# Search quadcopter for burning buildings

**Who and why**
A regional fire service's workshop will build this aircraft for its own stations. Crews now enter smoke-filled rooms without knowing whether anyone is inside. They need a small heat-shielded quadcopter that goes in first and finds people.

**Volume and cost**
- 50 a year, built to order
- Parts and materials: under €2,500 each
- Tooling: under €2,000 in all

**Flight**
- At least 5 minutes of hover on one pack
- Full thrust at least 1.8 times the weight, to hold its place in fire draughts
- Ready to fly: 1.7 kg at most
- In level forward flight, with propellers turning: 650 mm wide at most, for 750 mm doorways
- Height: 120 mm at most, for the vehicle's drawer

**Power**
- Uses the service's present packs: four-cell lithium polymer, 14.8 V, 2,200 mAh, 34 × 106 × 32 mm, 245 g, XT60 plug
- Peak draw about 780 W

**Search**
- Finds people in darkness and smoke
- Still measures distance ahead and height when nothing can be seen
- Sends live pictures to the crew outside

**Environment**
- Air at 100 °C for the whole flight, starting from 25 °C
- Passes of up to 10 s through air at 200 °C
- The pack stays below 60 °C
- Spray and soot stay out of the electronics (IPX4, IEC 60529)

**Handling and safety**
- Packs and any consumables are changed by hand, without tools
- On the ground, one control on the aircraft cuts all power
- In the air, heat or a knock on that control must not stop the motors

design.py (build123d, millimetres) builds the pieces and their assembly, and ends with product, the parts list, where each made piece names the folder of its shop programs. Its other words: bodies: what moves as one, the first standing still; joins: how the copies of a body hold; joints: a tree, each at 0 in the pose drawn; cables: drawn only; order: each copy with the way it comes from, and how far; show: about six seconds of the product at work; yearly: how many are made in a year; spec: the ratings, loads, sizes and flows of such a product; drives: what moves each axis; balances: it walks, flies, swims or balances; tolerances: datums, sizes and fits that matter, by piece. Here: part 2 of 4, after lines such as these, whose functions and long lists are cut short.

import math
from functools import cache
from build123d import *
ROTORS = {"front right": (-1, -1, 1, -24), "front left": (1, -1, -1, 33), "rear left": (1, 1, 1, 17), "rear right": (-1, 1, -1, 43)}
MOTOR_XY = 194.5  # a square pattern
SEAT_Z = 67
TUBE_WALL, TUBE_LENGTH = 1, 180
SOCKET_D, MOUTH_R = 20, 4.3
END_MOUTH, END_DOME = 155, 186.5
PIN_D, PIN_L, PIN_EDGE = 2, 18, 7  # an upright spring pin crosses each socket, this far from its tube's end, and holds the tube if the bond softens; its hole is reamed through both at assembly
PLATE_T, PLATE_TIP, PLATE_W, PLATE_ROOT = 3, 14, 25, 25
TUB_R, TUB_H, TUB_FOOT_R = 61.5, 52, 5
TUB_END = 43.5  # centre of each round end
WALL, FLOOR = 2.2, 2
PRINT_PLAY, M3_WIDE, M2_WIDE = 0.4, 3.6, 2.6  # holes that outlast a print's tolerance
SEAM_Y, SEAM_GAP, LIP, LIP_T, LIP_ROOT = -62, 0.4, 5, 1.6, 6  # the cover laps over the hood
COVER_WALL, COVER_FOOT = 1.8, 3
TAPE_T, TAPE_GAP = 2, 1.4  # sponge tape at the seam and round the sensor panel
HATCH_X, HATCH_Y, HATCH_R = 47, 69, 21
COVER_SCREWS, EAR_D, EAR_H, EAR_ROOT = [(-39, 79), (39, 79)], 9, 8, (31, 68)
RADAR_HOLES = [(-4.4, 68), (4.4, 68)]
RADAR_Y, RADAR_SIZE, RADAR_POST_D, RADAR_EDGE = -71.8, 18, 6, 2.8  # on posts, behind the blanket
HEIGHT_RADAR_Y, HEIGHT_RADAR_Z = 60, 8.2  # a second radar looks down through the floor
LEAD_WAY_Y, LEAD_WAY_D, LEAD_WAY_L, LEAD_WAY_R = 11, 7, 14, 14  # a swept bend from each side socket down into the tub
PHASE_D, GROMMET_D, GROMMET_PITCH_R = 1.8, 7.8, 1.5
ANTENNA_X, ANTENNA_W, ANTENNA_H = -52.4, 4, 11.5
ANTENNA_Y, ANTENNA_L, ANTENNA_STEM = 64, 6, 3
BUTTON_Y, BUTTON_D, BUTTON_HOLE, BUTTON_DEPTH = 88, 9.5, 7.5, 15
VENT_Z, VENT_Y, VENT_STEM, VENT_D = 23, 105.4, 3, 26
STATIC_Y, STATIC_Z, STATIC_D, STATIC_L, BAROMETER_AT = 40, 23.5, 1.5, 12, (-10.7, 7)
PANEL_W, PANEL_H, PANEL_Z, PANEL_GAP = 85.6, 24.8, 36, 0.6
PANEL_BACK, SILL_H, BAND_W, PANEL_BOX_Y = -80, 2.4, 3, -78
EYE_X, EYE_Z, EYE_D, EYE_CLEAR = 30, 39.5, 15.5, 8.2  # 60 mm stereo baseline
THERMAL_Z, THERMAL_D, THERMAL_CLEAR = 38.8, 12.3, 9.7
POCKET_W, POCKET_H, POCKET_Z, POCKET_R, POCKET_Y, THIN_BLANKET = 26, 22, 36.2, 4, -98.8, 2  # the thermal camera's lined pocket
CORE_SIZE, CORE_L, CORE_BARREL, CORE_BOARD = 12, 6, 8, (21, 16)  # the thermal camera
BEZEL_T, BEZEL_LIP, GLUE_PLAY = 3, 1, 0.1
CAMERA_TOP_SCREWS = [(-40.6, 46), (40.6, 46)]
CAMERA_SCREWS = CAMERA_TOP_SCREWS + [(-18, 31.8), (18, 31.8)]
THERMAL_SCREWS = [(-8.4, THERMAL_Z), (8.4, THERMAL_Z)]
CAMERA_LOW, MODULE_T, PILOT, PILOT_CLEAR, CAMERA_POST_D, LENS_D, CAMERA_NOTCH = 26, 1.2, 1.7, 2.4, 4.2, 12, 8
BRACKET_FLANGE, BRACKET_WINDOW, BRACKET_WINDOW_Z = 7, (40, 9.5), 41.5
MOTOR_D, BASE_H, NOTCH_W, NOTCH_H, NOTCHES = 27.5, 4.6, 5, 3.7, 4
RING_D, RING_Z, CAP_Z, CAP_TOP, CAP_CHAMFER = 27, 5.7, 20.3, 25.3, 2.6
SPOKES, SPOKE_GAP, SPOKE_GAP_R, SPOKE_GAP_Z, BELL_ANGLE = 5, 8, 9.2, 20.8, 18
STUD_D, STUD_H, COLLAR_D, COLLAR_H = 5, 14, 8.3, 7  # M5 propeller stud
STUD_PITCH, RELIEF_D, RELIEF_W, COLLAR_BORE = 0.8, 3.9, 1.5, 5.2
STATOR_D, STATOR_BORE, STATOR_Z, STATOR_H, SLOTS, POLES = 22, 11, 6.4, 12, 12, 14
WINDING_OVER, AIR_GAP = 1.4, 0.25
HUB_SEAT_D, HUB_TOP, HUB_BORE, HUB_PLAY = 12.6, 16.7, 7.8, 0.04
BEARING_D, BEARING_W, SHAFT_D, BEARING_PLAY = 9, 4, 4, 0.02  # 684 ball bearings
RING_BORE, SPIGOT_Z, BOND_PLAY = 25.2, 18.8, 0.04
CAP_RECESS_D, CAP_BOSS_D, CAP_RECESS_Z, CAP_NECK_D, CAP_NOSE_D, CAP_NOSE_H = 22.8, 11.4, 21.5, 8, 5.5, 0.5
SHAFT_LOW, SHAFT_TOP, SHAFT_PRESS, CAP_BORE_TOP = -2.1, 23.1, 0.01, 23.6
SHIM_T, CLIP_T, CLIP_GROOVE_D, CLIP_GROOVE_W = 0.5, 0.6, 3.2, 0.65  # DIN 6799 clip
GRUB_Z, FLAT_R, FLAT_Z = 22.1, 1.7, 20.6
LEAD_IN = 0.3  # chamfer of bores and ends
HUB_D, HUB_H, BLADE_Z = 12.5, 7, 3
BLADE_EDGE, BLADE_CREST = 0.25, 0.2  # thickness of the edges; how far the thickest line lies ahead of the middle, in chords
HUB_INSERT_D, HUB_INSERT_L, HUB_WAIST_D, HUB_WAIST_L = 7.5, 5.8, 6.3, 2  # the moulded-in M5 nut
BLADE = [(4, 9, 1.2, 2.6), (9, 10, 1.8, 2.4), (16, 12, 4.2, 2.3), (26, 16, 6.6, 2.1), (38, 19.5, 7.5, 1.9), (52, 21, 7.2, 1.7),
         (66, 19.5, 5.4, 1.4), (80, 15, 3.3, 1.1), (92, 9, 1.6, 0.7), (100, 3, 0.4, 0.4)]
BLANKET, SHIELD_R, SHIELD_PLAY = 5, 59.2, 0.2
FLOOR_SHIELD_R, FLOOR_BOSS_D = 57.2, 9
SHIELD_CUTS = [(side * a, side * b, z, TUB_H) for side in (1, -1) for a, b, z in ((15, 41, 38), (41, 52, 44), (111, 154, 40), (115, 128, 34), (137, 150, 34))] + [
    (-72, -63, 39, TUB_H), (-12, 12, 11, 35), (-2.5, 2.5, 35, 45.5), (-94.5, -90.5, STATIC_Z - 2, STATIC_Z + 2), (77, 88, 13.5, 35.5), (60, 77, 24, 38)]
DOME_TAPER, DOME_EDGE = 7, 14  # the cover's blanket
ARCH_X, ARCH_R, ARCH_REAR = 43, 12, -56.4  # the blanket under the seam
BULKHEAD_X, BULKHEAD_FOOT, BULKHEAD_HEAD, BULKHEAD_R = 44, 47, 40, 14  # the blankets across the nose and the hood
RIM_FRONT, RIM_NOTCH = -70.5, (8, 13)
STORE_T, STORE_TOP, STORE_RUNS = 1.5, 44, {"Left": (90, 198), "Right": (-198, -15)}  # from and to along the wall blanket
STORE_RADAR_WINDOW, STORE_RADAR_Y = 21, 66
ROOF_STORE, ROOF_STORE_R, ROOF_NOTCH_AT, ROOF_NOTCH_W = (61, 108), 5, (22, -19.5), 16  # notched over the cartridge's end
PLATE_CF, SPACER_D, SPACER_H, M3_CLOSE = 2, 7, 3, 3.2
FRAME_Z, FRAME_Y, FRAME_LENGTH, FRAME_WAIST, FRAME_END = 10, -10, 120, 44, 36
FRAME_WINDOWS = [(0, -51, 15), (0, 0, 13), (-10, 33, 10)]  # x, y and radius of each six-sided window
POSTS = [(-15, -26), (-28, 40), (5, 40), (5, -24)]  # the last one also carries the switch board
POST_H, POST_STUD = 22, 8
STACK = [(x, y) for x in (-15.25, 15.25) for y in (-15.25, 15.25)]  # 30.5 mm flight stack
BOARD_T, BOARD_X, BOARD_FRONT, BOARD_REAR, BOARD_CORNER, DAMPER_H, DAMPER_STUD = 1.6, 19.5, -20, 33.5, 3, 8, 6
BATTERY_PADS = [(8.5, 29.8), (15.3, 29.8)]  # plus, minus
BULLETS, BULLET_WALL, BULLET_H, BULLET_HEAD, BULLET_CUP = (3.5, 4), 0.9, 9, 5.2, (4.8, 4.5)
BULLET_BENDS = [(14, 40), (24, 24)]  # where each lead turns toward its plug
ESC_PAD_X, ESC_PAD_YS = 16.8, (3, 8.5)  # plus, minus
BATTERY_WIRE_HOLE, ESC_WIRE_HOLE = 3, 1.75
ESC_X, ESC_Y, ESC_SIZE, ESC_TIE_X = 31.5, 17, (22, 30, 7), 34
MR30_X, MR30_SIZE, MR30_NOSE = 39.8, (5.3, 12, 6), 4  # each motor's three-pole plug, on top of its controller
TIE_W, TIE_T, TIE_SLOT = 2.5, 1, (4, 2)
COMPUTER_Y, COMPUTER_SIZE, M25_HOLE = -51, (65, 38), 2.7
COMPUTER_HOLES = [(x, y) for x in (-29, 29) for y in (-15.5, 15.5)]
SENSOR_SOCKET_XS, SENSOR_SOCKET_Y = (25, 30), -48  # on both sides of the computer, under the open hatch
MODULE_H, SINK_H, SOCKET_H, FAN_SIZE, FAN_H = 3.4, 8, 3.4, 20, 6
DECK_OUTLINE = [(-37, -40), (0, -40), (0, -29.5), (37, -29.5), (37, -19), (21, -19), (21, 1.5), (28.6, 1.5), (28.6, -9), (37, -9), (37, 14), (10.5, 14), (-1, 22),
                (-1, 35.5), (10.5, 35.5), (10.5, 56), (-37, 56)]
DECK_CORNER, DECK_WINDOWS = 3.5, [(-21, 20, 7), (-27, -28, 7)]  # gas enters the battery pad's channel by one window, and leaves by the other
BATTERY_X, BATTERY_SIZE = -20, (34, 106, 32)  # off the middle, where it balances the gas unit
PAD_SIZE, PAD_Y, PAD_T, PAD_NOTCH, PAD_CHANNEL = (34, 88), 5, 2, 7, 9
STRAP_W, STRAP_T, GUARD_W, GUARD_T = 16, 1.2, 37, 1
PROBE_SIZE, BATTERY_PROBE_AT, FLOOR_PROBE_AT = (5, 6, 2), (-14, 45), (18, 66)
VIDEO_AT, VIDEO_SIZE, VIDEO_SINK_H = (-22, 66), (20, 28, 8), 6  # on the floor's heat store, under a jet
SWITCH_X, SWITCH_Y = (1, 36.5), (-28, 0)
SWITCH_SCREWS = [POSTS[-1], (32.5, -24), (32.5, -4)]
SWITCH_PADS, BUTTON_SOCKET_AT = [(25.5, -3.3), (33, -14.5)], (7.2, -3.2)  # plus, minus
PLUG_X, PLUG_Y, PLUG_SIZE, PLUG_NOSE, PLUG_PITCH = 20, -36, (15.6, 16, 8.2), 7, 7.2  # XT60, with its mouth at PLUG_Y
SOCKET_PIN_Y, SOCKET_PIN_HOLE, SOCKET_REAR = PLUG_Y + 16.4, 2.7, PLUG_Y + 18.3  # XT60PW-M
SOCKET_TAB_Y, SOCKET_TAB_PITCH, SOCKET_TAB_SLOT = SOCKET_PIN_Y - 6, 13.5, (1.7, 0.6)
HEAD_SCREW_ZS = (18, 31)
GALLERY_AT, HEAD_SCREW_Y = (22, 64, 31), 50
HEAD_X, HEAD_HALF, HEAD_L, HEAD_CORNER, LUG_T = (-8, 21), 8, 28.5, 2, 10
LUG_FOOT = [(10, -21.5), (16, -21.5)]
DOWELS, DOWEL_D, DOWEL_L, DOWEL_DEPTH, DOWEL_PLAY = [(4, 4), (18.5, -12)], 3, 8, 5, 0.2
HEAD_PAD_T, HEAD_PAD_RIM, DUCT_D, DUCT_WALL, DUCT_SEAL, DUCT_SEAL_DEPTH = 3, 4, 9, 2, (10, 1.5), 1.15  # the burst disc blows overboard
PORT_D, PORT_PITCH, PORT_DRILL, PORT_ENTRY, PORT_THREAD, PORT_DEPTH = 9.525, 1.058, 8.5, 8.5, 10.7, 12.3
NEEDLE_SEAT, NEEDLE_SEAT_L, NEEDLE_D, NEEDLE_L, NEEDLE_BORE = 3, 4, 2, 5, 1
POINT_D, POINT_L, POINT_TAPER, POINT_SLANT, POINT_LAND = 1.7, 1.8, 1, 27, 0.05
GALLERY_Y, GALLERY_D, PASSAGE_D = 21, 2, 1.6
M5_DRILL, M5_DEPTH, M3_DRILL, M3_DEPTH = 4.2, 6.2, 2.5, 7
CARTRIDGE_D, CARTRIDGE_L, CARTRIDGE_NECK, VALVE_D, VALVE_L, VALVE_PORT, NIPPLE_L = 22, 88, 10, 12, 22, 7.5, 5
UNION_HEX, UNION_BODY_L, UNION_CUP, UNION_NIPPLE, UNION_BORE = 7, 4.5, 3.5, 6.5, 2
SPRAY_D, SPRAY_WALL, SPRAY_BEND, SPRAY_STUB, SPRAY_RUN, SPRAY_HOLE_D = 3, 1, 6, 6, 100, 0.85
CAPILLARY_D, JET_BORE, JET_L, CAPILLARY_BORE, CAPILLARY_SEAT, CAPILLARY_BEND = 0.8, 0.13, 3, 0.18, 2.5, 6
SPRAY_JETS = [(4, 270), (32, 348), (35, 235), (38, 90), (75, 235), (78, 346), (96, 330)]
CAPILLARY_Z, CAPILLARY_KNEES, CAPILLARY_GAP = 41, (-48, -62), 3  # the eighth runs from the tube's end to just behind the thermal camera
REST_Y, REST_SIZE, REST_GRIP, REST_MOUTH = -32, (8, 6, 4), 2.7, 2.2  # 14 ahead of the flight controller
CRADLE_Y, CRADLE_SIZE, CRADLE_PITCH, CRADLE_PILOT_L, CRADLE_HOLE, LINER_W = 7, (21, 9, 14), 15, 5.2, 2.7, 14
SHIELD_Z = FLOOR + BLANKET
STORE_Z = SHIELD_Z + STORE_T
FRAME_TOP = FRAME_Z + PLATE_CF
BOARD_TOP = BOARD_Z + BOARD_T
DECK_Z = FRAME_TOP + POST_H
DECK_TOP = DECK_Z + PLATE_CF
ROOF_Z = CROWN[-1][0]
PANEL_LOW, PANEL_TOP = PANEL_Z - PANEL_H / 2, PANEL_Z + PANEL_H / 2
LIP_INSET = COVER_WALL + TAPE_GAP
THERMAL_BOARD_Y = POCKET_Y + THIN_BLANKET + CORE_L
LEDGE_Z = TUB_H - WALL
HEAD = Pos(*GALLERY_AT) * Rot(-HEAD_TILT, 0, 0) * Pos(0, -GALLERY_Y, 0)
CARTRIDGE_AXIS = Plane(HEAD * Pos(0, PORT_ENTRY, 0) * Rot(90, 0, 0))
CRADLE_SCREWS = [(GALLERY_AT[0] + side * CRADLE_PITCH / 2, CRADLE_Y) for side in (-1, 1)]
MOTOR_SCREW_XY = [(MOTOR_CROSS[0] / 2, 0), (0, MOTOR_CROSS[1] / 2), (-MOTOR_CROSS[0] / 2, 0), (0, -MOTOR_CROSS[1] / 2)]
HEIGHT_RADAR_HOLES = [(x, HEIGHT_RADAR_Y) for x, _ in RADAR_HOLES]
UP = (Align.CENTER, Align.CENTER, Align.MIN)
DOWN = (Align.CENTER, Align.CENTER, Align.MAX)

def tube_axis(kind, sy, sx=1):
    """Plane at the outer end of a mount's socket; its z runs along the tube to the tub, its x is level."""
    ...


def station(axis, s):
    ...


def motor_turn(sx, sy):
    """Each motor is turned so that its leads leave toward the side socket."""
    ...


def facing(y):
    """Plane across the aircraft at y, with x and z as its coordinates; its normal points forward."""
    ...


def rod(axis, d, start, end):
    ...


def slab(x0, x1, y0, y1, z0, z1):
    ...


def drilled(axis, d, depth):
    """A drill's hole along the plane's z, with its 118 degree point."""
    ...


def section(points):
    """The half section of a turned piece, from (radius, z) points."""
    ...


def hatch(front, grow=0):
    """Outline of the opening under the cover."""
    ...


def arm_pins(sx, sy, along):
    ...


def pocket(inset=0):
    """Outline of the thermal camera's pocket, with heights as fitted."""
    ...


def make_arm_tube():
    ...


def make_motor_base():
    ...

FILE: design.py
def make_bell_cap():
    """The spoked end of the bell, with the propeller stud; the two hands differ only in the stud's thread."""
    spigot, stud, top, c = (RING_BORE - BOND_PLAY) / 2, STUD_D / 2, CAP_TOP + STUD_H, LEAD_IN
    with BuildPart() as cap:
        revolve(section([(0, CAP_BORE_TOP), (SHAFT_D / 2, CAP_BORE_TOP), (SHAFT_D / 2, HUB_TOP), (CAP_NOSE_D / 2, HUB_TOP), (CAP_NOSE_D / 2, HUB_TOP + CAP_NOSE_H),
                         (CAP_NECK_D / 2, HUB_TOP + CAP_NOSE_H), (CAP_NECK_D / 2, SPIGOT_Z), (spigot - c, SPIGOT_Z), (spigot, SPIGOT_Z + c), (spigot, CAP_Z),
                         (MOTOR_D / 2, CAP_Z), (MOTOR_D / 2, CAP_TOP - CAP_CHAMFER), (MOTOR_D / 2 - CAP_CHAMFER, CAP_TOP), (RELIEF_D / 2, CAP_TOP),
                         (RELIEF_D / 2, CAP_TOP + RELIEF_W), (stud, CAP_TOP + RELIEF_W), (stud, top - 0.5), (stud - 0.5, top), (0, top)]), Axis.Z)
        with BuildSketch(Plane.XY.offset(SPIGOT_Z)):
            Circle(CAP_RECESS_D / 2)
            Circle(CAP_BOSS_D / 2, mode=Mode.SUBTRACT)
        extrude(amount=CAP_RECESS_Z - SPIGOT_Z, mode=Mode.SUBTRACT)
        with BuildSketch(Plane.XY.offset(SPOKE_GAP_Z)):
            with PolarLocations(SPOKE_GAP_R + SPOKE_GAP / 2, SPOKES):
                SlotCenterToCenter(SPOKE_GAP, SPOKE_GAP)
        extrude(amount=CAP_TOP - SPOKE_GAP_Z, mode=Mode.SUBTRACT)
        add(rod(Plane.YZ.shift_origin((0, 0, GRUB_Z)), 2, 0, SPOKE_GAP_R), mode=Mode.SUBTRACT)  # M2 grub screw
    return cap.part


def make_flux_ring():
    with BuildPart() as ring:
        with BuildSketch(Plane.XY.offset(RING_Z)):
            Circle(RING_D / 2)
            Circle(RING_BORE / 2, mode=Mode.SUBTRACT)
        extrude(amount=CAP_Z - RING_Z)
    return ring.part


def make_motor_shaft():
    """Runs in the bearings, and is pressed into the cap"""
    r, tight, c = SHAFT_D / 2, (SHAFT_D + SHAFT_PRESS) / 2, LEAD_IN
    groove = [(r, -SHIM_T - CLIP_T), (CLIP_GROOVE_D / 2, -SHIM_T - CLIP_T), (CLIP_GROOVE_D / 2, CLIP_GROOVE_W - SHIM_T - CLIP_T), (r, CLIP_GROOVE_W - SHIM_T - CLIP_T)]
    with BuildPart() as shaft:
        revolve(section([(0, SHAFT_LOW), (r - c, SHAFT_LOW), (r, SHAFT_LOW + c), *groove, (r, HUB_TOP), (tight, HUB_TOP), (tight, SHAFT_TOP - c),
                         (tight - c, SHAFT_TOP), (0, SHAFT_TOP)]), Axis.Z)
        add(slab(FLAT_R, SHAFT_D, -r, r, FLAT_Z, SHAFT_TOP), mode=Mode.SUBTRACT)
    return shaft.part


def make_stator():
    with BuildPart() as stator:
        with BuildSketch(Plane.XY.offset(STATOR_Z)):
            Circle(STATOR_D / 2)
            Circle(STATOR_D / 2 - 0.8, mode=Mode.SUBTRACT)
            with PolarLocations(STATOR_D / 2, SLOTS):
                Rectangle(3, 1.4, mode=Mode.SUBTRACT)
            with PolarLocations(8.5, SLOTS, 180 / SLOTS):
                Rectangle(4.2, 1.6)
            Circle(6.8)
            Circle(STATOR_BORE / 2, mode=Mode.SUBTRACT)
        extrude(amount=STATOR_H)
    return stator.part


def make_winding():
    with BuildPart() as coil:
        with BuildSketch(Plane.YZ.offset(7.1)):
            with Locations((0, STATOR_Z + STATOR_H / 2)):
                RectangleRounded(3.5, STATOR_H + 2 * WINDING_OVER, 1.3)
                Rectangle(1.6, STATOR_H, mode=Mode.SUBTRACT)
        extrude(amount=2.9)
    with BuildPart() as winding:
        with PolarLocations(0, SLOTS, 180 / SLOTS):
            add(coil.part)
        with BuildSketch(Plane.XY.offset(STATOR_Z - WINDING_OVER)):  # the ring that joins the phases
            Circle(10.9)
            Circle(8.9, mode=Mode.SUBTRACT)
        extrude(amount=0.8)
    return winding.part


def make_magnets():
    with BuildPart() as magnets:
        with BuildSketch(Plane.XY.offset(STATOR_Z)):
            Circle((RING_BORE - HUB_PLAY) / 2)
            Circle(STATOR_D / 2 + AIR_GAP, mode=Mode.SUBTRACT)
        extrude(amount=SPIGOT_Z - STATOR_Z)
        with BuildSketch(Plane.XY.offset(STATOR_Z)):
            with PolarLocations(RING_BORE / 2, POLES):
                Rectangle(4, 0.9)
        extrude(amount=STATOR_H, mode=Mode.SUBTRACT)
    return magnets.part


def make_propeller_collar():
    with BuildPart() as collar:
        Cylinder(COLLAR_D / 2, COLLAR_H, align=UP)
        chamfer(collar.edges().filter_by(GeomType.CIRCLE), 0.2)
        Hole(COLLAR_BORE / 2)
    return collar.part


def make_hub_insert():
    """The plastic fills its waist, and locks it in the hub."""
    r, waist, low, high = HUB_INSERT_D / 2, HUB_WAIST_D / 2, (HUB_INSERT_L - HUB_WAIST_L) / 2, (HUB_INSERT_L + HUB_WAIST_L) / 2
    with BuildPart() as nut:
        revolve(section([(STUD_D / 2, 0), (r, 0), (r, low), (waist, low), (waist, high), (r, high), (r, HUB_INSERT_L), (STUD_D / 2, HUB_INSERT_L)]), Axis.Z)
    return nut.part


def propeller(sense):
    """Two blades on a hub whose moulded-in M5 nut tightens on the stud as the motor drives it."""
    edge = Vector(0, BLADE_EDGE)
    with BuildPart() as blade:
        for r, width, rise, thick in BLADE:
            nose, tail = Vector(sense * width / 2, BLADE_Z + rise / 2), Vector(-sense * width / 2, BLADE_Z - rise / 2)
            crest = Vector(0, BLADE_Z + thick) + (nose - tail) * BLADE_CREST
            with BuildSketch(Plane.YZ.offset(r)):
                with BuildLine():
                    Polyline(nose + edge, nose, tail, tail + edge)
                    Spline(tail + edge, crest, nose + edge)
                make_face()
        loft()
    with BuildPart() as prop:
        Cylinder(HUB_D / 2, HUB_H, align=UP)
        with PolarLocations(0, 2):
            add(blade.part)
        add(make_hub_insert(), mode=Mode.SUBTRACT)
        Hole(COLLAR_BORE / 2)
    return prop.part


def make_propeller_ccw():
    return propeller(1)


def make_propeller_cw():
    return propeller(-1)


# Heat shield

def shield_station(s):
    """A point on the middle of the wall blanket and its outward direction, s along it from the tail."""
    r, side, s = SHIELD_R - BLANKET / 2, math.copysign(1, s), abs(s)
    run = min(max(s - math.pi * r / 2, 0), 2 * TUB_END)
    out = Vector(side * math.sin((s - run) / r), math.cos((s - run) / r))
    return Vector(0, TUB_END - run) + out * r, out


SHIELD_END = (math.pi / 2 + math.asin((-PANEL_BOX_Y - TUB_END) / SHIELD_R)) * (SHIELD_R - BLANKET / 2) + 2 * TUB_END  # where it meets the nose blankets
SHIELD_TOP, ARCH_TOP = LEDGE_Z - SHIELD_PLAY, ROOF_Z - LIP_INSET - LIP_T


def shield_cut(start, end, low, high):
    """What a cut takes out of the wall blanket, and out of the heat store inside it."""
    stations = [shield_station(start + (end - start) * k / 8) for k in range(9)]
    corners = [p + out * BLANKET for p, out in stations] + [p - out * BLANKET for p, out in reversed(stations)]
    return Solid.extrude(Face(Wire.make_polygon([p + (0, 0, low) for p in corners])), (0, 0, high - low))


def make_wall_shield():
    with BuildPart() as shield:
        with BuildSketch(Plane.XY.offset(SHIELD_Z)):
            SlotCenterToCenter(2 * TUB_END, 2 * SHIELD_R, rotation=90)
            SlotCenterToCenter(2 * TUB_END, 2 * (SHIELD_R - BLANKET), rotation=90, mode=Mode.SUBTRACT)
            ends = [shield_station(side * SHIELD_END)[1] * 4 * SHIELD_R + (0, -TUB_END) for side in (1, -1)]
            Polygon((0, -TUB_END), *ends, align=None, mode=Mode.SUBTRACT)
        extrude(amount=SHIELD_TOP - SHIELD_Z)
        for cut in SHIELD_CUTS:
            add(shield_cut(*cut), mode=Mode.SUBTRACT)
    return shield.part


def make_floor_shield():
    with BuildPart() as shield:
        with BuildSketch():
            SlotCenterToCenter(2 * TUB_END, 2 * FLOOR_SHIELD_R, rotation=90)
            with Locations(*POSTS):
                Circle(FLOOR_BOSS_D / 2 + SHIELD_PLAY, mode=Mode.SUBTRACT)
            SlotCenterPoint((0, HEIGHT_RADAR_Y), HEIGHT_RADAR_HOLES[1], RADAR_POST_D + 2 * SHIELD_PLAY, mode=Mode.SUBTRACT)
        extrude(amount=BLANKET)
    return shield.part


def dome(inset, front, low):
    """The shape of the cover's blanket, or with an inset of the pad that it is formed on; its skirt reaches into the hatch."""
    grow = (LEDGE_Z - low) * math.tan(math.radians(DOME_TAPER)) - SHIELD_PLAY - inset / math.cos(math.radians(DOME_TAPER))
    with BuildPart() as pad:
        with BuildSketch(Plane.XY.offset(low)):
            with Locations((0, HATCH_Y + grow)):
                RectangleRounded(2 * (HATCH_X + grow), 4 * HATCH_Y, HATCH_R + grow, align=(Align.CENTER, Align.MAX))
        extrude(amount=ROOF_Z - COVER_WALL - inset - low, taper=DOME_TAPER)
        fillet(pad.edges().group_by(Axis.Z)[-1], DOME_EDGE - inset)
        split(bisect_by=facing(front), keep=Keep.BOTTOM)
    return pad.part


def make_cover_shield():
    with BuildPart() as shield:
        add(dome(0, ARCH_REAR + SHIELD_PLAY, LEDGE_Z))
        add(dome(BLANKET, SEAM_Y, LEDGE_Z - 1), mode=Mode.SUBTRACT)
    return shield.part


def make_seam_shield():
    """An arch of blanket under the hood's lip, from the bulkhead to the cover's blanket."""
    with BuildPart() as shield:
        with BuildSketch(facing(ARCH_REAR)):
            for inset, mode in ((0, Mode.ADD), (BLANKET, Mode.SUBTRACT)):
                with Locations((0, ARCH_TOP - inset)):
                    RectangleRounded(2 * (ARCH_X - inset), ARCH_TOP, ARCH_R - inset, align=(Align.CENTER, Align.MAX), mode=mode)
        extrude(amount=ARCH_REAR - PANEL_BOX_Y - BLANKET)
        split(bisect_by=Plane.XY.offset(LEDGE_Z))
    return shield.part


def make_rim_shield():
    """Lines the ledges and the tail deck, between the wall blanket and the hatch."""
    tail = tube_axis("end", 1)
    root, mouth = (Vector(station(tail, s).X, station(tail, s).Y) for s in (END_DOME, END_MOUTH))
    with BuildPart() as shield:
        with BuildSketch():
            SlotCenterToCenter(2 * TUB_END, 2 * (SHIELD_R - BLANKET), rotation=90)
            add(hatch(ARCH_REAR), mode=Mode.SUBTRACT)
            Rectangle(2 * (ARCH_X - BLANKET), 4 * TUB_R, align=(Align.CENTER, Align.MAX), mode=Mode.SUBTRACT)
            with Locations((0, RIM_FRONT)):
                Rectangle(2 * TUB_R, TUB_R, align=(Align.CENTER, Align.MAX), mode=Mode.SUBTRACT)
            # notches for the tail sockets, the arming button, the cover's bosses and the motor leads
            SlotCenterPoint((root + mouth) / 2, root, SOCKET_D, mode=Mode.SUBTRACT)
            with Locations((0, BUTTON_Y), COVER_SCREWS[1]):
                Circle(BUTTON_D / 2 + SHIELD_PLAY, mode=Mode.SUBTRACT)
            with Locations((SHIELD_R - BLANKET, 0)):
                with GridLocations(1, 2 * LEAD_WAY_Y, 1, 2):
                    Rectangle(*RIM_NOTCH, mode=Mode.SUBTRACT)
            split(bisect_by=Plane.YZ)
            mirror(about=Plane.YZ)
        extrude(amount=BLANKET)
    return shield.part


def make_hood_shield():
    """A bulkhead across the hood, above the stereo camera and in front of the radar; it lies flat, with heights as fitted."""
    low, top = PANEL_TOP + SHIELD_PLAY, ROOF_Z - WALL
    flank = [(BULKHEAD_X, low), (BULKHEAD_X, TUB_H), (BULKHEAD_FOOT, TUB_H), (BULKHEAD_HEAD, top)]
    with BuildPart() as shield:
        with BuildSketch() as outline:
            Polygon(*flank, *[(-x, z) for x, z in reversed(flank)], align=None)
            fillet(outline.vertices().group_by(Axis.Y)[-1], BULKHEAD_R)
            SlotCenterPoint((0, RADAR_HOLES[1][1]), RADAR_HOLES[1], RADAR_POST_D + 2 * SHIELD_PLAY, mode=Mode.SUBTRACT)
        extrude(amount=BLANKET)
    return shield.part


def make_nose_shield():
    """A bulkhead across the tub, below the stereo camera; it lies flat, with heights as fitted."""
    with BuildPart() as shield:
        with BuildSketch():
            with Locations((0, SHIELD_Z)):
                Rectangle(2 * BULKHEAD_X, CAMERA_LOW - SHIELD_PLAY - SHIELD_Z, align=(Align.CENTER, Align.MIN))
        extrude(amount=BLANKET)
    return shield.part


def make_panel_shield():
    """Lies between the sensor panel and the stereo camera, and comes out with them; a notch lets the thermal camera's lead and the capillary in, and the spent gas out."""
    with BuildPart() as shield:
        with BuildSketch():
            with Locations((0, CAMERA_LOW)):
                Rectangle(PANEL_W, PANEL_TOP - CAMERA_LOW, align=(Align.CENTER, Align.MIN))
            with Locations((-EYE_X, EYE_Z), (EYE_X, EYE_Z)):
                Circle(LENS_D / 2 + SHIELD_PLAY, mode=Mode.SUBTRACT)
            with Locations(*CAMERA_SCREWS[2:]):
                Circle(CAMERA_POST_D / 2 + SHIELD_PLAY, mode=Mode.SUBTRACT)
            with Locations(*CAMERA_TOP_SCREWS):
                Rectangle(CAMERA_POST_D + 1, CAMERA_POST_D + 1, mode=Mode.SUBTRACT)
            with Locations((0, EYE_Z)):
                Rectangle(CAMERA_NOTCH, PANEL_H, align=(Align.CENTER, Align.MIN), mode=Mode.SUBTRACT)
        extrude(amount=BLANKET)
    return shield.part


def make_pocket_shield():
    """A strip of thin blanket round the thermal camera, with its seam below; its z runs forward, with heights as fitted."""
    with BuildPart() as shield:
        with BuildSketch():
            add(pocket())
            add(pocket(THIN_BLANKET), mode=Mode.SUBTRACT)
            with Locations((0, POCKET_Z)):
                Rectangle(SHIELD_PLAY, POCKET_H, align=(Align.CENTER, Align.MAX), mode=Mode.SUBTRACT)
        extrude(amount=PANEL_BACK - POCKET_Y - THIN_BLANKET)
    return shield.part


def make_lens_shield():
    """Lines the front of the thermal camera's pocket, round its lens; it lies flat, with heights as fitted."""
    with BuildPart() as shield:
        with BuildSketch():
            add(pocket())
            with Locations((0, THERMAL_Z)):
                Circle(CORE_BARREL / 2 + SHIELD_PLAY, mode=Mode.SUBTRACT)
            with Locations(*THERMAL_SCREWS):
                Circle(CAMERA_POST_D / 2 + SHIELD_PLAY, mode=Mode.SUBTRACT)
        extrude(amount=THIN_BLANKET)
    return shield.part


# Heat stores

def make_floor_store():
    """With holes for the frame's spacers and screw heads, and a window for the height radar."""
    with BuildPart() as store:
        with BuildSketch():
            SlotCenterToCenter(2 * TUB_END, 2 * (SHIELD_R - BLANKET - SHIELD_PLAY), rotation=90)
            with Locations((0, PANEL_BOX_Y + BLANKET + SHIELD_PLAY)):
                Rectangle(2 * TUB_R, TUB_R, align=(Align.CENTER, Align.MAX), mode=Mode.SUBTRACT)
            with Locations(*POSTS, *STACK, *COMPUTER_SCREWS):
                Circle(SPACER_D / 2 + SHIELD_PLAY, mode=Mode.SUBTRACT)
            with Locations((0, STORE_RADAR_Y)):
                RectangleRounded(STORE_RADAR_WINDOW, STORE_RADAR_WINDOW, 1, mode=Mode.SUBTRACT)
        extrude(amount=STORE_T)
    return store.part


def store_cuts(side):
    start, end = STORE_RUNS[side]
    return [cut for cut in SHIELD_CUTS if start < (cut[0] + cut[1]) / 2 < end and cut[2] < STORE_TOP]


def wall_store(side):
    with BuildPart() as store:
        with BuildSketch(Plane.XY.offset(STORE_Z)):
            SlotCenterToCenter(2 * TUB_END, 2 * (SHIELD_R - BLANKET), rotation=90)
            SlotCenterToCenter(2 * TUB_END, 2 * (SHIELD_R - BLANKET - STORE_T), rotation=90, mode=Mode.SUBTRACT)
        extrude(amount=STORE_TOP - STORE_Z)
        add(shield_cut(*STORE_RUNS[side], FLOOR, TUB_H), mode=Mode.INTERSECT)
        for cut in store_cuts(side):
            add(shield_cut(*cut), mode=Mode.SUBTRACT)
    return store.part


def make_left_store():
    return wall_store("Left")


def make_right_store():
    return wall_store("Right")


def make_roof_store():
    with BuildPart() as store:
        with BuildSketch():
            with Locations((0, ARCH_REAR + 2 * SHIELD_PLAY)):
                RectangleRounded(*ROOF_STORE, ROOF_STORE_R, align=(Align.CENTER, Align.MIN))
            SlotCenterPoint(Vector(ROOF_NOTCH_AT) + (ROOF_NOTCH_W, 0), ROOF_NOTCH_AT, ROOF_NOTCH_W, mode=Mode.SUBTRACT)
        extrude(amount=STORE_T)
    return store.part


# Frame, deck and boards

def make_frame():
    half = FRAME_LENGTH / 2
    with BuildPart() as frame:
        with BuildSketch() as outline:
            Polygon((FRAME_WAIST, FRAME_Y), (FRAME_END, FRAME_Y + half), (-FRAME_END, FRAME_Y + half), (-FRAME_WAIST, FRAME_Y), (-FRAME_END, FRAME_Y - half),
                    (FRAME_END, FRAME_Y - half), align=None)
            fillet(outline.vertices(), 3)
            add(hexagons(FRAME_WINDOWS), mode=Mode.SUBTRACT)
            with Locations(*POSTS):
                Circle(M3_WIDE / 2, mode=Mode.SUBTRACT)
            with Locations(*STACK):
                Circle(M3_CLOSE / 2, mode=Mode.SUBTRACT)
            with Locations(*[(x, COMPUTER_Y + y) for x, y in COMPUTER_HOLES]):
                Circle(M25_HOLE / 2, mode=Mode.SUBTRACT)
            for x in (-ESC_TIE_X, ESC_TIE_X):
                with Locations(*[(x, sy * (ESC_Y + ESC_SIZE[1] / 2 + 0.6)) for sy in (-1, 1)]):
                    SlotOverall(TIE_SLOT[0] + 0.6, TIE_SLOT[1], mode=Mode.SUBTRACT)
                with Locations((x, 0)):
                    RectangleRounded(TIE_SLOT[0] + 0.6, 2 * ESC_Y - ESC_SIZE[1] + 0.8, 1, mode=Mode.SUBTRACT)
        extrude(amount=PLATE_CF)
    return frame.part


def hexagons(windows):
    with BuildSketch() as cells:
        for x, y, r in windows:
            with Locations((x, y)):
                RegularPolygon(r, 6)
        fillet(cells.vertices(), 2.5)
    return cells.sketch

def make_deck():
    with BuildPart() as deck:
        with BuildSketch() as outline:
            Polygon(*DECK_OUTLINE, align=None)
            fillet(outline.vertices(), DECK_CORNER)
            add(hexagons(DECK_WINDOWS), mode=Mode.SUBTRACT)
            for places, d in ((POSTS + SWITCH_SCREWS[1:], M3_WIDE), (CRADLE_SCREWS, CRADLE_HOLE)):
                with Locations(*places):
                    Circle(d / 2, mode=Mode.SUBTRACT)
            with Locations((BATTERY_X + (BATTERY_SIZE[0] + STRAP_T) / 2, 0)):
                SlotOverall(STRAP_W + 2, TIE_SLOT[1], rotation=90, mode=Mode.SUBTRACT)
        extrude(amount=PLATE_CF)
    return deck.part


def make_spacer():
    with BuildPart() as spacer:
        Cylinder(SPACER_D / 2, SPACER_H, align=UP)
        Hole(M3_CLOSE / 2)
    return spacer.part


def make_battery_pad():
    """Its channel leads the gas along the battery's underside, and a notch in its rear edge holds a probe against it."""
    inlet, outlet = (Vector(x, y) for x, y, _ in DECK_WINDOWS)
    with BuildPart() as pad:
        with BuildSketch():
            with Locations((BATTERY_X, PAD_Y)):
                RectangleRounded(*PAD_SIZE, 1)
            SlotCenterPoint((inlet + outlet) / 2, inlet, PAD_CHANNEL, mode=Mode.SUBTRACT)
            with Locations(*POSTS[:2]):  # room for the screw heads
                Circle(PAD_NOTCH / 2, mode=Mode.SUBTRACT)
            with Locations(BATTERY_PROBE_AT):
                Rectangle(PROBE_SIZE[0] + 1, PROBE_SIZE[1] + 3, mode=Mode.SUBTRACT)
        extrude(amount=PAD_T)
    return pad.part


def make_battery_guard():
    """Taped under the battery, to keep the screw heads from its pouch; its notches hold the strap, so that the battery cannot slide."""
    with BuildPart() as guard:
        with BuildSketch():
            RectangleRounded(GUARD_W, BATTERY_SIZE[1], 3)
            with GridLocations(GUARD_W, 1, 2, 1):
                Rectangle(GUARD_W - BATTERY_SIZE[0], STRAP_W + 1, mode=Mode.SUBTRACT)
        extrude(amount=GUARD_T)
    return guard.part


def make_power_board():
    with BuildPart() as board:
        with BuildSketch():
            with Locations((0, (BOARD_FRONT + BOARD_REAR) / 2)):
                RectangleRounded(2 * BOARD_X, BOARD_REAR - BOARD_FRONT, BOARD_CORNER)
            with Locations(*STACK):
                Circle(M3_CLOSE / 2, mode=Mode.SUBTRACT)
            with Locations(*BATTERY_PADS):
                Circle(BATTERY_WIRE_HOLE / 2, mode=Mode.SUBTRACT)
            with Locations(*[(sx * ESC_PAD_X, sy * y) for sx, sy, *_ in ROTORS.values() for y in ESC_PAD_YS]):
                Circle(ESC_WIRE_HOLE / 2, mode=Mode.SUBTRACT)
        extrude(amount=BOARD_T)
    return board.part


def make_switch_board():
    with BuildPart() as board:
        with BuildSketch():
            with Locations((sum(SWITCH_X) / 2, sum(SWITCH_Y) / 2)):
                RectangleRounded(SWITCH_X[1] - SWITCH_X[0], SWITCH_Y[1] - SWITCH_Y[0], BOARD_CORNER)
            with Locations(*SWITCH_SCREWS):
                Circle(M3_CLOSE / 2, mode=Mode.SUBTRACT)
            with Locations(*SWITCH_PADS):
                Circle(BATTERY_WIRE_HOLE / 2, mode=Mode.SUBTRACT)
            with Locations(*[(PLUG_X + side * PLUG_PITCH / 2, SOCKET_PIN_Y) for side in (-1, 1)]):
                Circle(SOCKET_PIN_HOLE / 2, mode=Mode.SUBTRACT)
            with Locations(*[(PLUG_X + side * SOCKET_TAB_PITCH / 2, SOCKET_TAB_Y) for side in (-1, 1)]):
                SlotOverall(*SOCKET_TAB_SLOT, rotation=90, mode=Mode.SUBTRACT)
        extrude(amount=BOARD_T)
    return board.part


# Carbon dioxide cooling

def head_holes():
    """The piercing head's side holes: mouth, drill, its depth, thread and thread depth."""
    def on_wall_side(y, z):
        return Plane((HEAD_X[1], y, z), z_dir=(-1, 0, 0))
    screws = [(HEAD.inverse() * Pos(0, HEAD_SCREW_Y, z)).position for z in HEAD_SCREW_ZS]
    return [(on_wall_side(GALLERY_Y, 0), M5_DRILL, M5_DEPTH + 1.3, 5, M5_DEPTH),  # burst disc
            (Plane((HEAD_X[0], GALLERY_Y, 0), z_dir=(1, 0, 0)), M5_DRILL, 1.5 - HEAD_X[0], 5, M5_DEPTH),  # valve
            (on_wall_side(GALLERY_Y, 0), GALLERY_D, HEAD_X[1], None, None),
            *[(on_wall_side(p.Y, p.Z), M3_DRILL, M3_DEPTH + 1, 3, M3_DEPTH) for p in screws],
            *[(on_wall_side(y, z), DOWEL_D, DOWEL_DEPTH + 1, None, None) for y, z in DOWELS]]


def head_outline():
    with BuildSketch() as outline:
        Polygon((0, HEAD_HALF), (0, -HEAD_HALF), *LUG_FOOT, (HEAD_L, -HEAD_HALF), (HEAD_L, HEAD_HALF), align=None)
        fillet(outline.vertices().group_by(Axis.Y)[0], HEAD_CORNER)
    return outline.sketch


def make_piercing_head():
    """Takes the cartridge, the needle, the burst disc and the valve"""
    port = Plane((0, 0, 0), z_dir=(0, 1, 0))
    with BuildPart() as head:
        with BuildSketch(Plane.YZ.offset(HEAD_X[0])):
            add(head_outline())
        extrude(amount=HEAD_X[1] - HEAD_X[0], dir=(1, 0, 0))
        add(slab(HEAD_X[0], HEAD_X[1] - LUG_T, 0, HEAD_L, LUG_FOOT[0][1], -HEAD_HALF), mode=Mode.SUBTRACT)
        for d, depth in ((PORT_D, PORT_THREAD), (PORT_DRILL, PORT_DEPTH), (NEEDLE_SEAT, PORT_DEPTH + NEEDLE_SEAT_L)):
            add(rod(port, d, 0, depth), mode=Mode.SUBTRACT)
        add(drilled(port, PASSAGE_D, GALLERY_Y), mode=Mode.SUBTRACT)
        for mouth, drill, depth, thread, thread_depth in head_holes():
            add(drilled(mouth, drill, depth), mode=Mode.SUBTRACT)
            if thread:
                add(rod(mouth, thread, 0, thread_depth), mode=Mode.SUBTRACT)
    return head.part


def make_needle():
    """Hollow and hardened. Its point is ground on a slant, and its heel stops within the cartridge's cap, so that it folds a flap in and cuts nothing loose"""
    seat, bore, neck = (NEEDLE_SEAT - BOND_PLAY) / 2, NEEDLE_BORE / 2, NEEDLE_L - POINT_L
    with BuildPart() as needle:
        revolve(section([(bore, -NEEDLE_SEAT_L), (seat - LEAD_IN, -NEEDLE_SEAT_L), (seat, LEAD_IN - NEEDLE_SEAT_L), (seat, 0), (NEEDLE_D / 2, 0),
                         (NEEDLE_D / 2, neck - POINT_TAPER), (POINT_D / 2, neck), (POINT_D / 2, NEEDLE_L), (bore, NEEDLE_L)]), Axis.Z)
        split(bisect_by=Plane((POINT_D / 2 - POINT_LAND, 0, NEEDLE_L), z_dir=Vector(0, 0, 1).rotate(Axis.Y, -POINT_SLANT)), keep=Keep.BOTTOM)
    return needle.part


def make_tube_union():
    """Screws into the valve and takes the spray tube, with a full bore"""
    with BuildPart() as union:
        add(hexagon(UNION_HEX, UNION_BODY_L))
        revolve(section([(0, -UNION_NIPPLE), (2, -UNION_NIPPLE), (2.5, 0.5 - UNION_NIPPLE), (2.5, -RELIEF_W), (RELIEF_D / 2, -RELIEF_W), (RELIEF_D / 2, 0), (0, 0)]), Axis.Z)  # M5
        add(rod(Plane.XY, SPRAY_D + GLUE_PLAY, UNION_BODY_L - UNION_CUP, UNION_BODY_L), mode=Mode.SUBTRACT)
        Hole(UNION_BORE / 2)
    return union.part


def spray_corners():
    x = -SPRAY_STUB - SPRAY_BEND
    return [Vector(0, 0, 0), Vector(x, 0, 0), Vector(x, -SPRAY_BEND - SPRAY_RUN, 0)]


def jet_axes():
    """A plane on the spray tube's axis for each jet, whose z is the way that it blows."""
    return [Plane(spray_corners()[1] - (0, SPRAY_BEND + s, 0), z_dir=Vector(1, 0, 0).rotate(Axis.Y, -angle)) for s, angle in SPRAY_JETS]


def make_spray_tube():
    """Runs forward beside the boards; the jets are soldered into its holes, and the capillary into its end"""
    with BuildPart() as tube:
        with BuildLine():
            FilletPolyline(*spray_corners(), radius=SPRAY_BEND)
        with BuildSketch(Plane.YZ):
            Circle(SPRAY_D / 2)
            Circle(SPRAY_D / 2 - SPRAY_WALL, mode=Mode.SUBTRACT)
        sweep()
        for axis in jet_axes():
            add(rod(axis, SPRAY_HOLE_D, 0, SPRAY_D), mode=Mode.SUBTRACT)
    return tube.part


def capillary_corners():
    end = SPRAY + spray_corners()[-1]
    return [end + (0, CAPILLARY_SEAT, 0), Vector(end.X, CAPILLARY_KNEES[0], end.Z),
            *[Vector(0, y, CAPILLARY_Z) for y in (CAPILLARY_KNEES[1], THERMAL_BOARD_Y + MODULE_T + CAPILLARY_GAP)]]


def make_capillary():
    """Soft, and bent by hand through the camera bracket into the thermal camera's pocket"""
    corners = capillary_corners()
    with BuildPart() as tube:
        with BuildLine():
            FilletPolyline(*corners, radius=CAPILLARY_BEND)
        with BuildSketch(Plane(corners[0], z_dir=(0, -1, 0))):
            Circle(CAPILLARY_D / 2)
            Circle(CAPILLARY_BORE / 2, mode=Mode.SUBTRACT)
        sweep()
    return tube.part


def make_tube_rest():
    """A rubber keyhole under the deck that keeps the spray tube from ringing at the rotors' speed; its origin is the tube's axis"""
    width, height, thick = REST_SIZE
    top = DECK_Z - GALLERY_AT[2]
    with BuildPart() as rest:
        with BuildSketch():
            with Locations((0, top - height / 2)):
                Rectangle(width, height)
            Circle(REST_GRIP / 2, mode=Mode.SUBTRACT)
            Polygon((REST_MOUTH / 2, 0), (-REST_MOUTH / 2, 0), (-REST_MOUTH / 2, -REST_MOUTH / 2), (-SPRAY_D * 0.7, top - height), (SPRAY_D * 0.7, top - height),
                    (REST_MOUTH / 2, -REST_MOUTH / 2), align=None, mode=Mode.SUBTRACT)
        extrude(amount=thick)
    return rest.part


def make_cradle():
    """A saddle under the cartridge, screwed to the deck from below, with room for a liner of sponge tape"""
    with BuildPart() as cradle:
        with Locations((GALLERY_AT[0], CRADLE_Y, DECK_TOP)):
            Box(*CRADLE_SIZE, align=UP)
        add(rod(CARTRIDGE_AXIS, CARTRIDGE_D + 2 * TAPE_GAP, 0, CARTRIDGE_L), mode=Mode.SUBTRACT)
        with BuildSketch(Plane.XY.offset(DECK_TOP)):
            with Locations(*CRADLE_SCREWS):
                Circle(PILOT / 2)
        extrude(amount=CRADLE_PILOT_L, mode=Mode.SUBTRACT)
    return cradle.part


def make_cradle_liner():
    with BuildPart() as liner:
        with Locations((GALLERY_AT[0], CRADLE_Y, DECK_TOP)):
            Box(LINER_W, *CRADLE_SIZE[1:], align=UP)
        for grow, mode in ((TAPE_GAP, Mode.INTERSECT), (TAPE_GAP - TAPE_T, Mode.SUBTRACT)):
            add(rod(CARTRIDGE_AXIS, CARTRIDGE_D + 2 * grow, 0, CARTRIDGE_L), mode=mode)
    return liner.part


# Bought parts, by their outside sizes

def ring(outer, inner, height):
    with BuildPart() as part:
        Cylinder(outer / 2, height, align=UP)
        if inner:
            Hole(inner / 2)
    return part.part


def screw(d, length, head_d, head_h, key, domed=False):
    with BuildPart() as part:
        Cylinder(head_d / 2, head_h, align=UP)
        fillet(part.edges().sort_by(Axis.Z)[-1], head_h * (0.75 if domed else 0.1))
        Cylinder(d / 2, length, align=DOWN)
        with BuildSketch(Plane.XY.offset(head_h)):
            RegularPolygon(key / 2, 6, major_radius=False)
        extrude(amount=-0.55 * head_h, mode=Mode.SUBTRACT)
    return part.part


def thumb_screw(d, length):
    """DIN 464: a knurled head on a tall shoulder."""
    with BuildPart() as part:
        revolve(section([(0, -length), (d / 2, -length), (d / 2, 0), (d, 0), (d, 5), (2 * d, 5), (2 * d, 7.5), (0, 7.5)]), Axis.Z)
    return part.part


def hexagon(across, height, bore=0):
    with BuildPart() as part:
        with BuildSketch():
            RegularPolygon(across / 2, 6, major_radius=False)
        extrude(amount=height)
        if bore:
            Hole(bore / 2)
    return part.part


def lock_nut(across, flats_h, height, bore):
    with BuildPart() as part:
        add(hexagon(across, flats_h))
        Cylinder(across / 2 - 0.15, height, align=UP)
        Hole(bore / 2)
    return part.part


def insert(d, length):
    with BuildPart() as part:
        Cylinder((d + 1) / 2, length, align=DOWN)
        Hole(d / 2)
    return part.part


def loop(width, height, band, thick):
    """A strap or tie drawn tight round a bundle, in the plane of x and z."""
    with BuildPart() as part:
        with BuildSketch(Plane.XZ):
            with Locations((0, height / 2)):
                RectangleRounded(width + 2 * thick, height + 2 * thick, thick)
                Rectangle(width, height, mode=Mode.SUBTRACT)
        extrude(amount=band / 2, both=True)
    return part.part


def block(width, length, height, edge):
    with BuildPart() as part:
        Box(width, length, height, align=UP)
        fillet(part.edges().filter_by(Axis.Y), edge)
    return part.part


def make_grub_screw():
    with BuildPart() as grub:
        Cylinder(1, 3, align=DOWN)
        add(hexagon(0.9, 1.2).moved(Location((0, 0, -1.2))), mode=Mode.SUBTRACT)
    return grub.part


def make_bearing_outer():
    with BuildPart() as outer:
        revolve(section([(2.85, 0.3), (3.9, 0.3), (3.9, 0), (BEARING_D / 2, 0), (BEARING_D / 2, BEARING_W), (3.9, BEARING_W), (3.9, BEARING_W - 0.3), (2.85, BEARING_W - 0.3)]), Axis.Z)
    return outer.part


def make_clip():
    with BuildPart() as clip:
        with BuildSketch():
            Circle(3.5)
            Circle(CLIP_GROOVE_D / 2, mode=Mode.SUBTRACT)
            Rectangle(4, 2.7, align=(Align.MIN, Align.CENTER), mode=Mode.SUBTRACT)
        extrude(amount=CLIP_T)
    return clip.part


def make_grommet():
    with BuildPart() as grommet:
        revolve(section([(0, -3), (LEAD_WAY_D / 2 - 0.2, -3), (GROMMET_D / 2, -2.4), (GROMMET_D / 2, 0), (4.8, 0), (4.8, 1.2), (0, 1.2)]), Axis.Z)
        with PolarLocations(GROMMET_PITCH_R, 3):
            Hole(PHASE_D / 2)
    return grommet.part


def make_vent():
    with BuildPart() as vent:
        stem, through = VENT_STEM / 2, WALL + 1
        revolve(section([(0, -through - 2), (1, -through - 2), (stem + 0.5, -through), (stem, -through), (stem, 0), (VENT_D / 2, 0), (VENT_D / 2, 0.4), (2, 1.4), (0, 1.4)]), Axis.Z)
    return vent.part


def make_duct_seal():
    with BuildPart() as seal:
        Torus(sum(DUCT_SEAL) / 2, DUCT_SEAL[1] / 2)
    return seal.part


def make_button():
    with BuildPart() as button:
        for d, low, high in ((BUTTON_D, -10, 0), (7, 0, 5.5), (4.5, 5.5, 9)):
            add(rod(Plane.XY, d, low, high))
        for x in (-2, 2):
            add(slab(x - 1, x + 1, -0.3, 0.3, -BUTTON_DEPTH, -10))
    return button.part


def make_antenna():
    with BuildPart() as antenna:
        Box(ANTENNA_W, ANTENNA_L, ANTENNA_H, align=UP)
        fillet(antenna.edges().filter_by(Axis.Z), 0.6)
        Cylinder(ANTENNA_STEM / 2, 4, align=DOWN)
    return antenna.part


def make_panel_seal():
    with BuildPart() as band:
        with BuildSketch():
            Rectangle(PANEL_W + 2 * TAPE_GAP, PANEL_H + 2 * TAPE_GAP)
            Rectangle(PANEL_W + 2 * (TAPE_GAP - TAPE_T), PANEL_H + 2 * (TAPE_GAP - TAPE_T), mode=Mode.SUBTRACT)
        extrude(amount=BAND_W)
    return band.part


def make_stereo_camera():
    """Its board's front is y = 0, with heights as fitted."""
    with BuildPart() as camera:
        add(slab(-42.5, 42.5, 0, MODULE_T, CAMERA_LOW, PANEL_TOP - 0.4))
        add(slab(-CAMERA_NOTCH / 2, CAMERA_NOTCH / 2, 0, MODULE_T, EYE_Z, PANEL_TOP), mode=Mode.SUBTRACT)
        for d, length in ((LENS_D, 7.5), (8.5, 11)):
            with BuildSketch(facing(0)):
                with Locations((-EYE_X, EYE_Z), (EYE_X, EYE_Z)):
                    Circle(d / 2)
            extrude(amount=length)
        for x in (-12, 12):
            add(slab(x - 5, x + 5, MODULE_T, MODULE_T + 2.5, BRACKET_WINDOW_Z - 2, BRACKET_WINDOW_Z + 2))
        with BuildSketch(facing(MODULE_T)):
            with Locations(*CAMERA_SCREWS):
                Circle(PILOT_CLEAR / 2)
        extrude(amount=MODULE_T, mode=Mode.SUBTRACT)
    return camera.part


def make_thermal_camera():
    """Its board's front is y = 0, with heights as fitted."""
    with BuildPart() as camera:
        with BuildSketch(facing(MODULE_T)):
            with Locations((0, THERMAL_Z + CORE_SIZE / 2)):
                RectangleRounded(*CORE_BOARD, 2, align=(Align.CENTER, Align.MAX))
            with Locations(*THERMAL_SCREWS):
                Circle(PILOT_CLEAR / 2, mode=Mode.SUBTRACT)
        extrude(amount=MODULE_T)
        add(slab(-CORE_SIZE / 2, CORE_SIZE / 2, -CORE_L, 0, THERMAL_Z - CORE_SIZE / 2, THERMAL_Z + CORE_SIZE / 2))
        add(rod(facing(0).shift_origin((0, 0, THERMAL_Z)), CORE_BARREL, 0, CORE_L + THIN_BLANKET))
    return camera.part


def make_radar():
    """Its board's front is y = 0, with heights as fitted."""
    top = RADAR_HOLES[0][1] + RADAR_EDGE
    with BuildPart() as radar:
        add(slab(-RADAR_SIZE / 2, RADAR_SIZE / 2, 0, MODULE_T, top - RADAR_SIZE, top))
        add(slab(-5, 5, -1, 0, top - 17, top - 7))
        add(slab(-4, 4, MODULE_T, MODULE_T + 3, top - 16, top - 12))
        with BuildSketch(facing(MODULE_T)):
            with Locations(*RADAR_HOLES):
                Circle(1.1)
        extrude(amount=MODULE_T, mode=Mode.SUBTRACT)
    return radar.part


def make_computer():
    width, depth = COMPUTER_SIZE
    with BuildPart() as computer:
        with BuildSketch():
            RectangleRounded(width, depth, 3)
            with Locations(*COMPUTER_HOLES):
                Circle(M25_HOLE / 2, mode=Mode.SUBTRACT)
        extrude(amount=BOARD_T)
        with BuildSketch(Plane.XY.offset(BOARD_T)):
            Rectangle(44, 28)
        extrude(amount=MODULE_H)
        with BuildSketch(Plane.XY.offset(BOARD_T)):
            with Locations(*[(x, depth / 2 - 2) for x in (-12, 0, 12)]):
                Rectangle(10, 3.6)
            with Locations(*[(side * x, SENSOR_SOCKET_Y - COMPUTER_Y) for side in (-1, 1) for x in SENSOR_SOCKET_XS]):
                Rectangle(3.6, 12)
        extrude(amount=SOCKET_H)
    return computer.part


def make_heat_sink():
    with BuildPart() as sink:
        Box(36, 28, SINK_H, align=UP)
        with BuildSketch(Plane.XY.offset(2)):
            with GridLocations(3.8, 1, 9, 1):
                Rectangle(2.4, 28)
            Rectangle(FAN_SIZE + 0.4, FAN_SIZE + 0.4)
        extrude(amount=SINK_H, mode=Mode.SUBTRACT)
    return sink.part


def make_link_sink():
    with BuildPart() as sink:
        Box(*VIDEO_SIZE[:2], VIDEO_SINK_H, align=UP)
        with BuildSketch(Plane.XY.offset(1.5)):
            with GridLocations(3.8, 1, 5, 1):
                Rectangle(2.8, VIDEO_SIZE[1])
        extrude(amount=VIDEO_SINK_H, mode=Mode.SUBTRACT)
    return sink.part


def make_fan():
    with BuildPart() as fan:
        Box(FAN_SIZE, FAN_SIZE, FAN_H, align=UP)
        with BuildSketch(Plane.XY.offset(1)):
            Circle(FAN_SIZE / 2 - 1.5)
            Circle(4, mode=Mode.SUBTRACT)
        extrude(amount=FAN_H, mode=Mode.SUBTRACT)
        with BuildSketch(Plane.XY.offset(1)):
            with GridLocations(1, FAN_SIZE - 5, 1, 2):
                Rectangle(FAN_SIZE - 6, 5)
        extrude(amount=FAN_H - 2.5, mode=Mode.SUBTRACT)
    return fan.part


def make_flight_controller():
    with BuildPart() as controller:
        with BuildSketch():
            RectangleRounded(36, 36, 2.5)
            with Locations(*STACK):
                Circle(M3_CLOSE / 2, mode=Mode.SUBTRACT)
        extrude(amount=BOARD_T)
        with BuildSketch(Plane.XY.offset(BOARD_T)):
            with PolarLocations(16, 4):
                Rectangle(4, 19)
        extrude(amount=SOCKET_H)
        with BuildSketch(Plane.XY.offset(BOARD_T)):
            Rectangle(10, 10, rotation=45)
            with Locations((9, 9), (9, -9), (-9, -9)):
                Rectangle(3, 3)
        extrude(amount=1.4)
        with Locations((*BAROMETER_AT, BOARD_T)):  # the barometer's sealed cap, which takes the static line
            Box(4, 4, 3, align=UP)
    return controller.part


def make_damper():
    with BuildPart() as damper:
        revolve(section([(1.5, 0), (3.5, 0), (3.5, 2), (2.8, 4), (3.5, 6), (3.5, DAMPER_H), (1.5, DAMPER_H), (1.5, DAMPER_H + DAMPER_STUD), (0, DAMPER_H + DAMPER_STUD), (0, 4.5), (1.5, 4.5)]), Axis.Z)
    return damper.part


def make_post():
    with BuildPart() as post:
        add(hexagon(5, POST_H))
        Cylinder(1.5, POST_STUD, align=DOWN)
        add(rod(Plane.XY, 3, POST_H - 7, POST_H), mode=Mode.SUBTRACT)
    return post.part


def make_battery_socket():
    """XT60PW-M, lying on the switch board with its mouth at y = 0."""
    width, _, height = PLUG_SIZE
    with BuildPart() as half:
        add(slab(-width / 2, width / 2, 0, SOCKET_REAR - PLUG_Y, 0, height))
        add(slab(-width / 2 + 1.01, width / 2 - 1.01, 0, PLUG_NOSE + 0.02, 1.01, height - 1.01), mode=Mode.SUBTRACT)
        with Locations(*[(side * PLUG_PITCH / 2, SOCKET_PIN_Y - PLUG_Y) for side in (-1, 1)]):
            Cylinder(SOCKET_PIN_HOLE / 2 - 0.1, BOARD_T + 1, align=DOWN)
    return half.part


def make_battery_plug():
    width, length, height = PLUG_SIZE
    with BuildPart() as half:
        add(slab(-width / 2, width / 2, -length, 0, 0, height))
        add(slab(-width / 2 + 1, width / 2 - 1, 0, PLUG_NOSE, 1, height - 1))
    return half.part


def bullet_socket(d):
    """Stands on the power board in its sleeve, with its tail soldered through."""
    with BuildPart() as half:
        Cylinder(d / 2 + BULLET_WALL, BULLET_H, align=UP)
        Cylinder(BATTERY_WIRE_HOLE / 2 - 0.1, BOARD_T + 1, align=DOWN)
        add(rod(Plane.XY, d, 1, BULLET_H), mode=Mode.SUBTRACT)
    return half.part


def bullet_plug(d):
    """A sprung pin under an insulated head, which the lead leaves along x."""
    with BuildPart() as half:
        Cylinder(d / 2 + BULLET_WALL, BULLET_HEAD, align=UP)
        Cylinder(d / 2 + 0.01, BULLET_H - 1.5, align=DOWN)
        add(rod(Plane.YZ.shift_origin((0, 0, BULLET_HEAD / 2)), BULLET_CUP[0], 0, BULLET_CUP[1]))
    return half.part


def make_speed_controller():
    """In its sleeve, with the motor's socket on top of its outer edge."""
    width, length, height = MR30_SIZE
    with BuildPart() as controller:
        add(block(*ESC_SIZE, 0.6))
        with Locations((MR30_X - ESC_X, 0, ESC_SIZE[2] - 1)):
            Box(width, length, height + 1, align=UP)
        with Locations((MR30_X - ESC_X, 0, ESC_SIZE[2] + height)):
            Box(width - 1.62, length - 1.62, MR30_NOSE + 0.02, align=DOWN, mode=Mode.SUBTRACT)
    return controller.part


def make_motor_plug():
    width, length, height = MR30_SIZE
    with BuildPart() as plug:
        Box(width, length, height, align=UP)
        Box(width - 1.6, length - 1.6, MR30_NOSE, align=DOWN)
    return plug.part


def make_cartridge():
    """Its pierced nose is z = 0."""
    r, neck, end = CARTRIDGE_D / 2, PORT_D / 2, CARTRIDGE_L - CARTRIDGE_D / 2
    with BuildPart() as cartridge:
        with BuildSketch(Plane.XZ):
            with BuildLine():
                Polyline((0, CARTRIDGE_L - 1), (0, CARTRIDGE_L))
                RadiusArc((0, CARTRIDGE_L), (r, end), r)
                Line((r, end), (r, 23))
                TangentArc((r, 23), (neck, CARTRIDGE_NECK), tangent=(0, -1))
                Polyline((neck, CARTRIDGE_NECK), (neck, 0), (NEEDLE_D / 2 + 0.05, 0), (NEEDLE_D / 2 + 0.05, 0.6), (neck - 1.8, 0.6), (neck - 1.8, CARTRIDGE_NECK))
                TangentArc((r - 1, 23), (neck - 1.8, CARTRIDGE_NECK), tangent=(0, -1))
                Line((r - 1, 23), (r - 1, end))
                RadiusArc((0, CARTRIDGE_L - 1), (r - 1, end), r - 1)
            make_face()
        revolve(axis=Axis.Z)
    return cartridge.part


def make_valve():
    with BuildPart() as valve:
        revolve(section([(1, -NIPPLE_L), (2.5, -NIPPLE_L), (2.5, 0), (4.5, 0), (4.5, 2), (VALVE_D / 2, 2), (VALVE_D / 2, VALVE_L - 2), (4.5, VALVE_L - 2), (4.5, VALVE_L),
                         (2.5, VALVE_L), (2.5, VALVE_L - VALVE_PORT), (1, VALVE_L - VALVE_PORT)]), Axis.Z)
    return valve.part


def make_burst_disc():
    with BuildPart() as plug:
        add(hexagon(7, 3.5))
        Cylinder(2.5, NIPPLE_L, align=DOWN)
        add(rod(Plane.XY, 2, -NIPPLE_L, 1), mode=Mode.SUBTRACT)
    return plug.part


# Places

SEATS = [Pos(sx * MOTOR_XY, sy * MOTOR_XY, SEAT_Z) for sx, sy, *_ in ROTORS.values()]
BELLS = [seat * Rot(0, 0, BELL_ANGLE) for seat in SEATS]
RAISED = [sx < 0 for sx, *_ in ROTORS.values()]  # the right-hand pair of propellers stands on collars
HUBS = [seat * Pos(0, 0, CAP_TOP + COLLAR_H * raised) * Rot(0, 0, angle) for seat, raised, (*_, angle) in zip(SEATS, RAISED, ROTORS.values())]
BASES = [seat * motor_turn(sx, sy) for seat, (sx, sy, *_) in zip(SEATS, ROTORS.values())]
MOTOR_SCREWS = [base * Pos(x, y, -PLATE_T) for base in BASES for x, y in MOTOR_SCREW_XY]
PINS = [hole for sx, sy, *_ in ROTORS.values() for along in (PIN_EDGE, TUBE_LENGTH - PIN_EDGE) for hole in arm_pins(sx, sy, along)]
POWER_PLUGS = [Plane((*pad, BOARD_TOP + BULLET_H), x_dir=Vector(bend) - pad, z_dir=(0, 0, 1)).location for pad, bend in zip(BATTERY_PADS, BULLET_BENDS)]
ESCS = [Pos(sx * ESC_X, sy * ESC_Y, FRAME_TOP) * Rot(0, 0, 180 * (sx < 0)) for sx, sy, *_ in ROTORS.values()]
MOTOR_PLUG_Z = FRAME_TOP + ESC_SIZE[2] + MR30_SIZE[2]
COMPUTER_SCREWS = [(x, COMPUTER_Y + y) for x, y in COMPUTER_HOLES]
FLIP, FORWARD, BACKWARD, TO_LEFT, TO_RIGHT = Rot(180, 0, 0), Rot(90, 0, 0), Rot(-90, 0, 0), Rot(0, 90, 0), Rot(0, -90, 0)  # where a piece's z points
VALVE = Vector(GALLERY_AT) + (HEAD_X[0], 0, 0)
DUCT = Vector(GALLERY_AT) + (HEAD_X[1], 0, 0)
SPRAY = VALVE - (VALVE_L + UNION_BODY_L - UNION_CUP, 0, 0)
JETS = [Pos(SPRAY) * axis.offset(SPRAY_D / 2 - SPRAY_WALL).location for axis in jet_axes()]
SINK_Z = BOARD_TOP + MODULE_H
HEIGHT_RADAR = Pos(0, HEIGHT_RADAR_Y, HEIGHT_RADAR_Z) * FORWARD * Pos(0, 0, -RADAR_HOLES[0][1])
# Probes: under the battery, on the floor's heat store, and on the piercing head's lug
PROBES = [Pos(*BATTERY_PROBE_AT, DECK_TOP), Pos(*FLOOR_PROBE_AT, STORE_Z), HEAD * Pos(HEAD_X[1] - LUG_T, 13, -16) * TO_RIGHT]

if __name__ == "__main__":
    tube, base, cap, flux_ring, shaft = make_arm_tube(), make_motor_base(), make_bell_cap(), make_flux_ring(), make_motor_shaft()
    stator, winding, magnets, clip, grub = make_stator(), make_winding(), make_magnets(), make_clip(), make_grub_screw()
    outer_ring, inner_ring, shim = make_bearing_outer(), ring(5.6, SHAFT_D, BEARING_W), ring(5.6, SHAFT_D + 0.1, SHIM_T)
    ccw, cw, collar, grommet = make_propeller_ccw(), make_propeller_cw(), make_propeller_collar(), make_grommet()
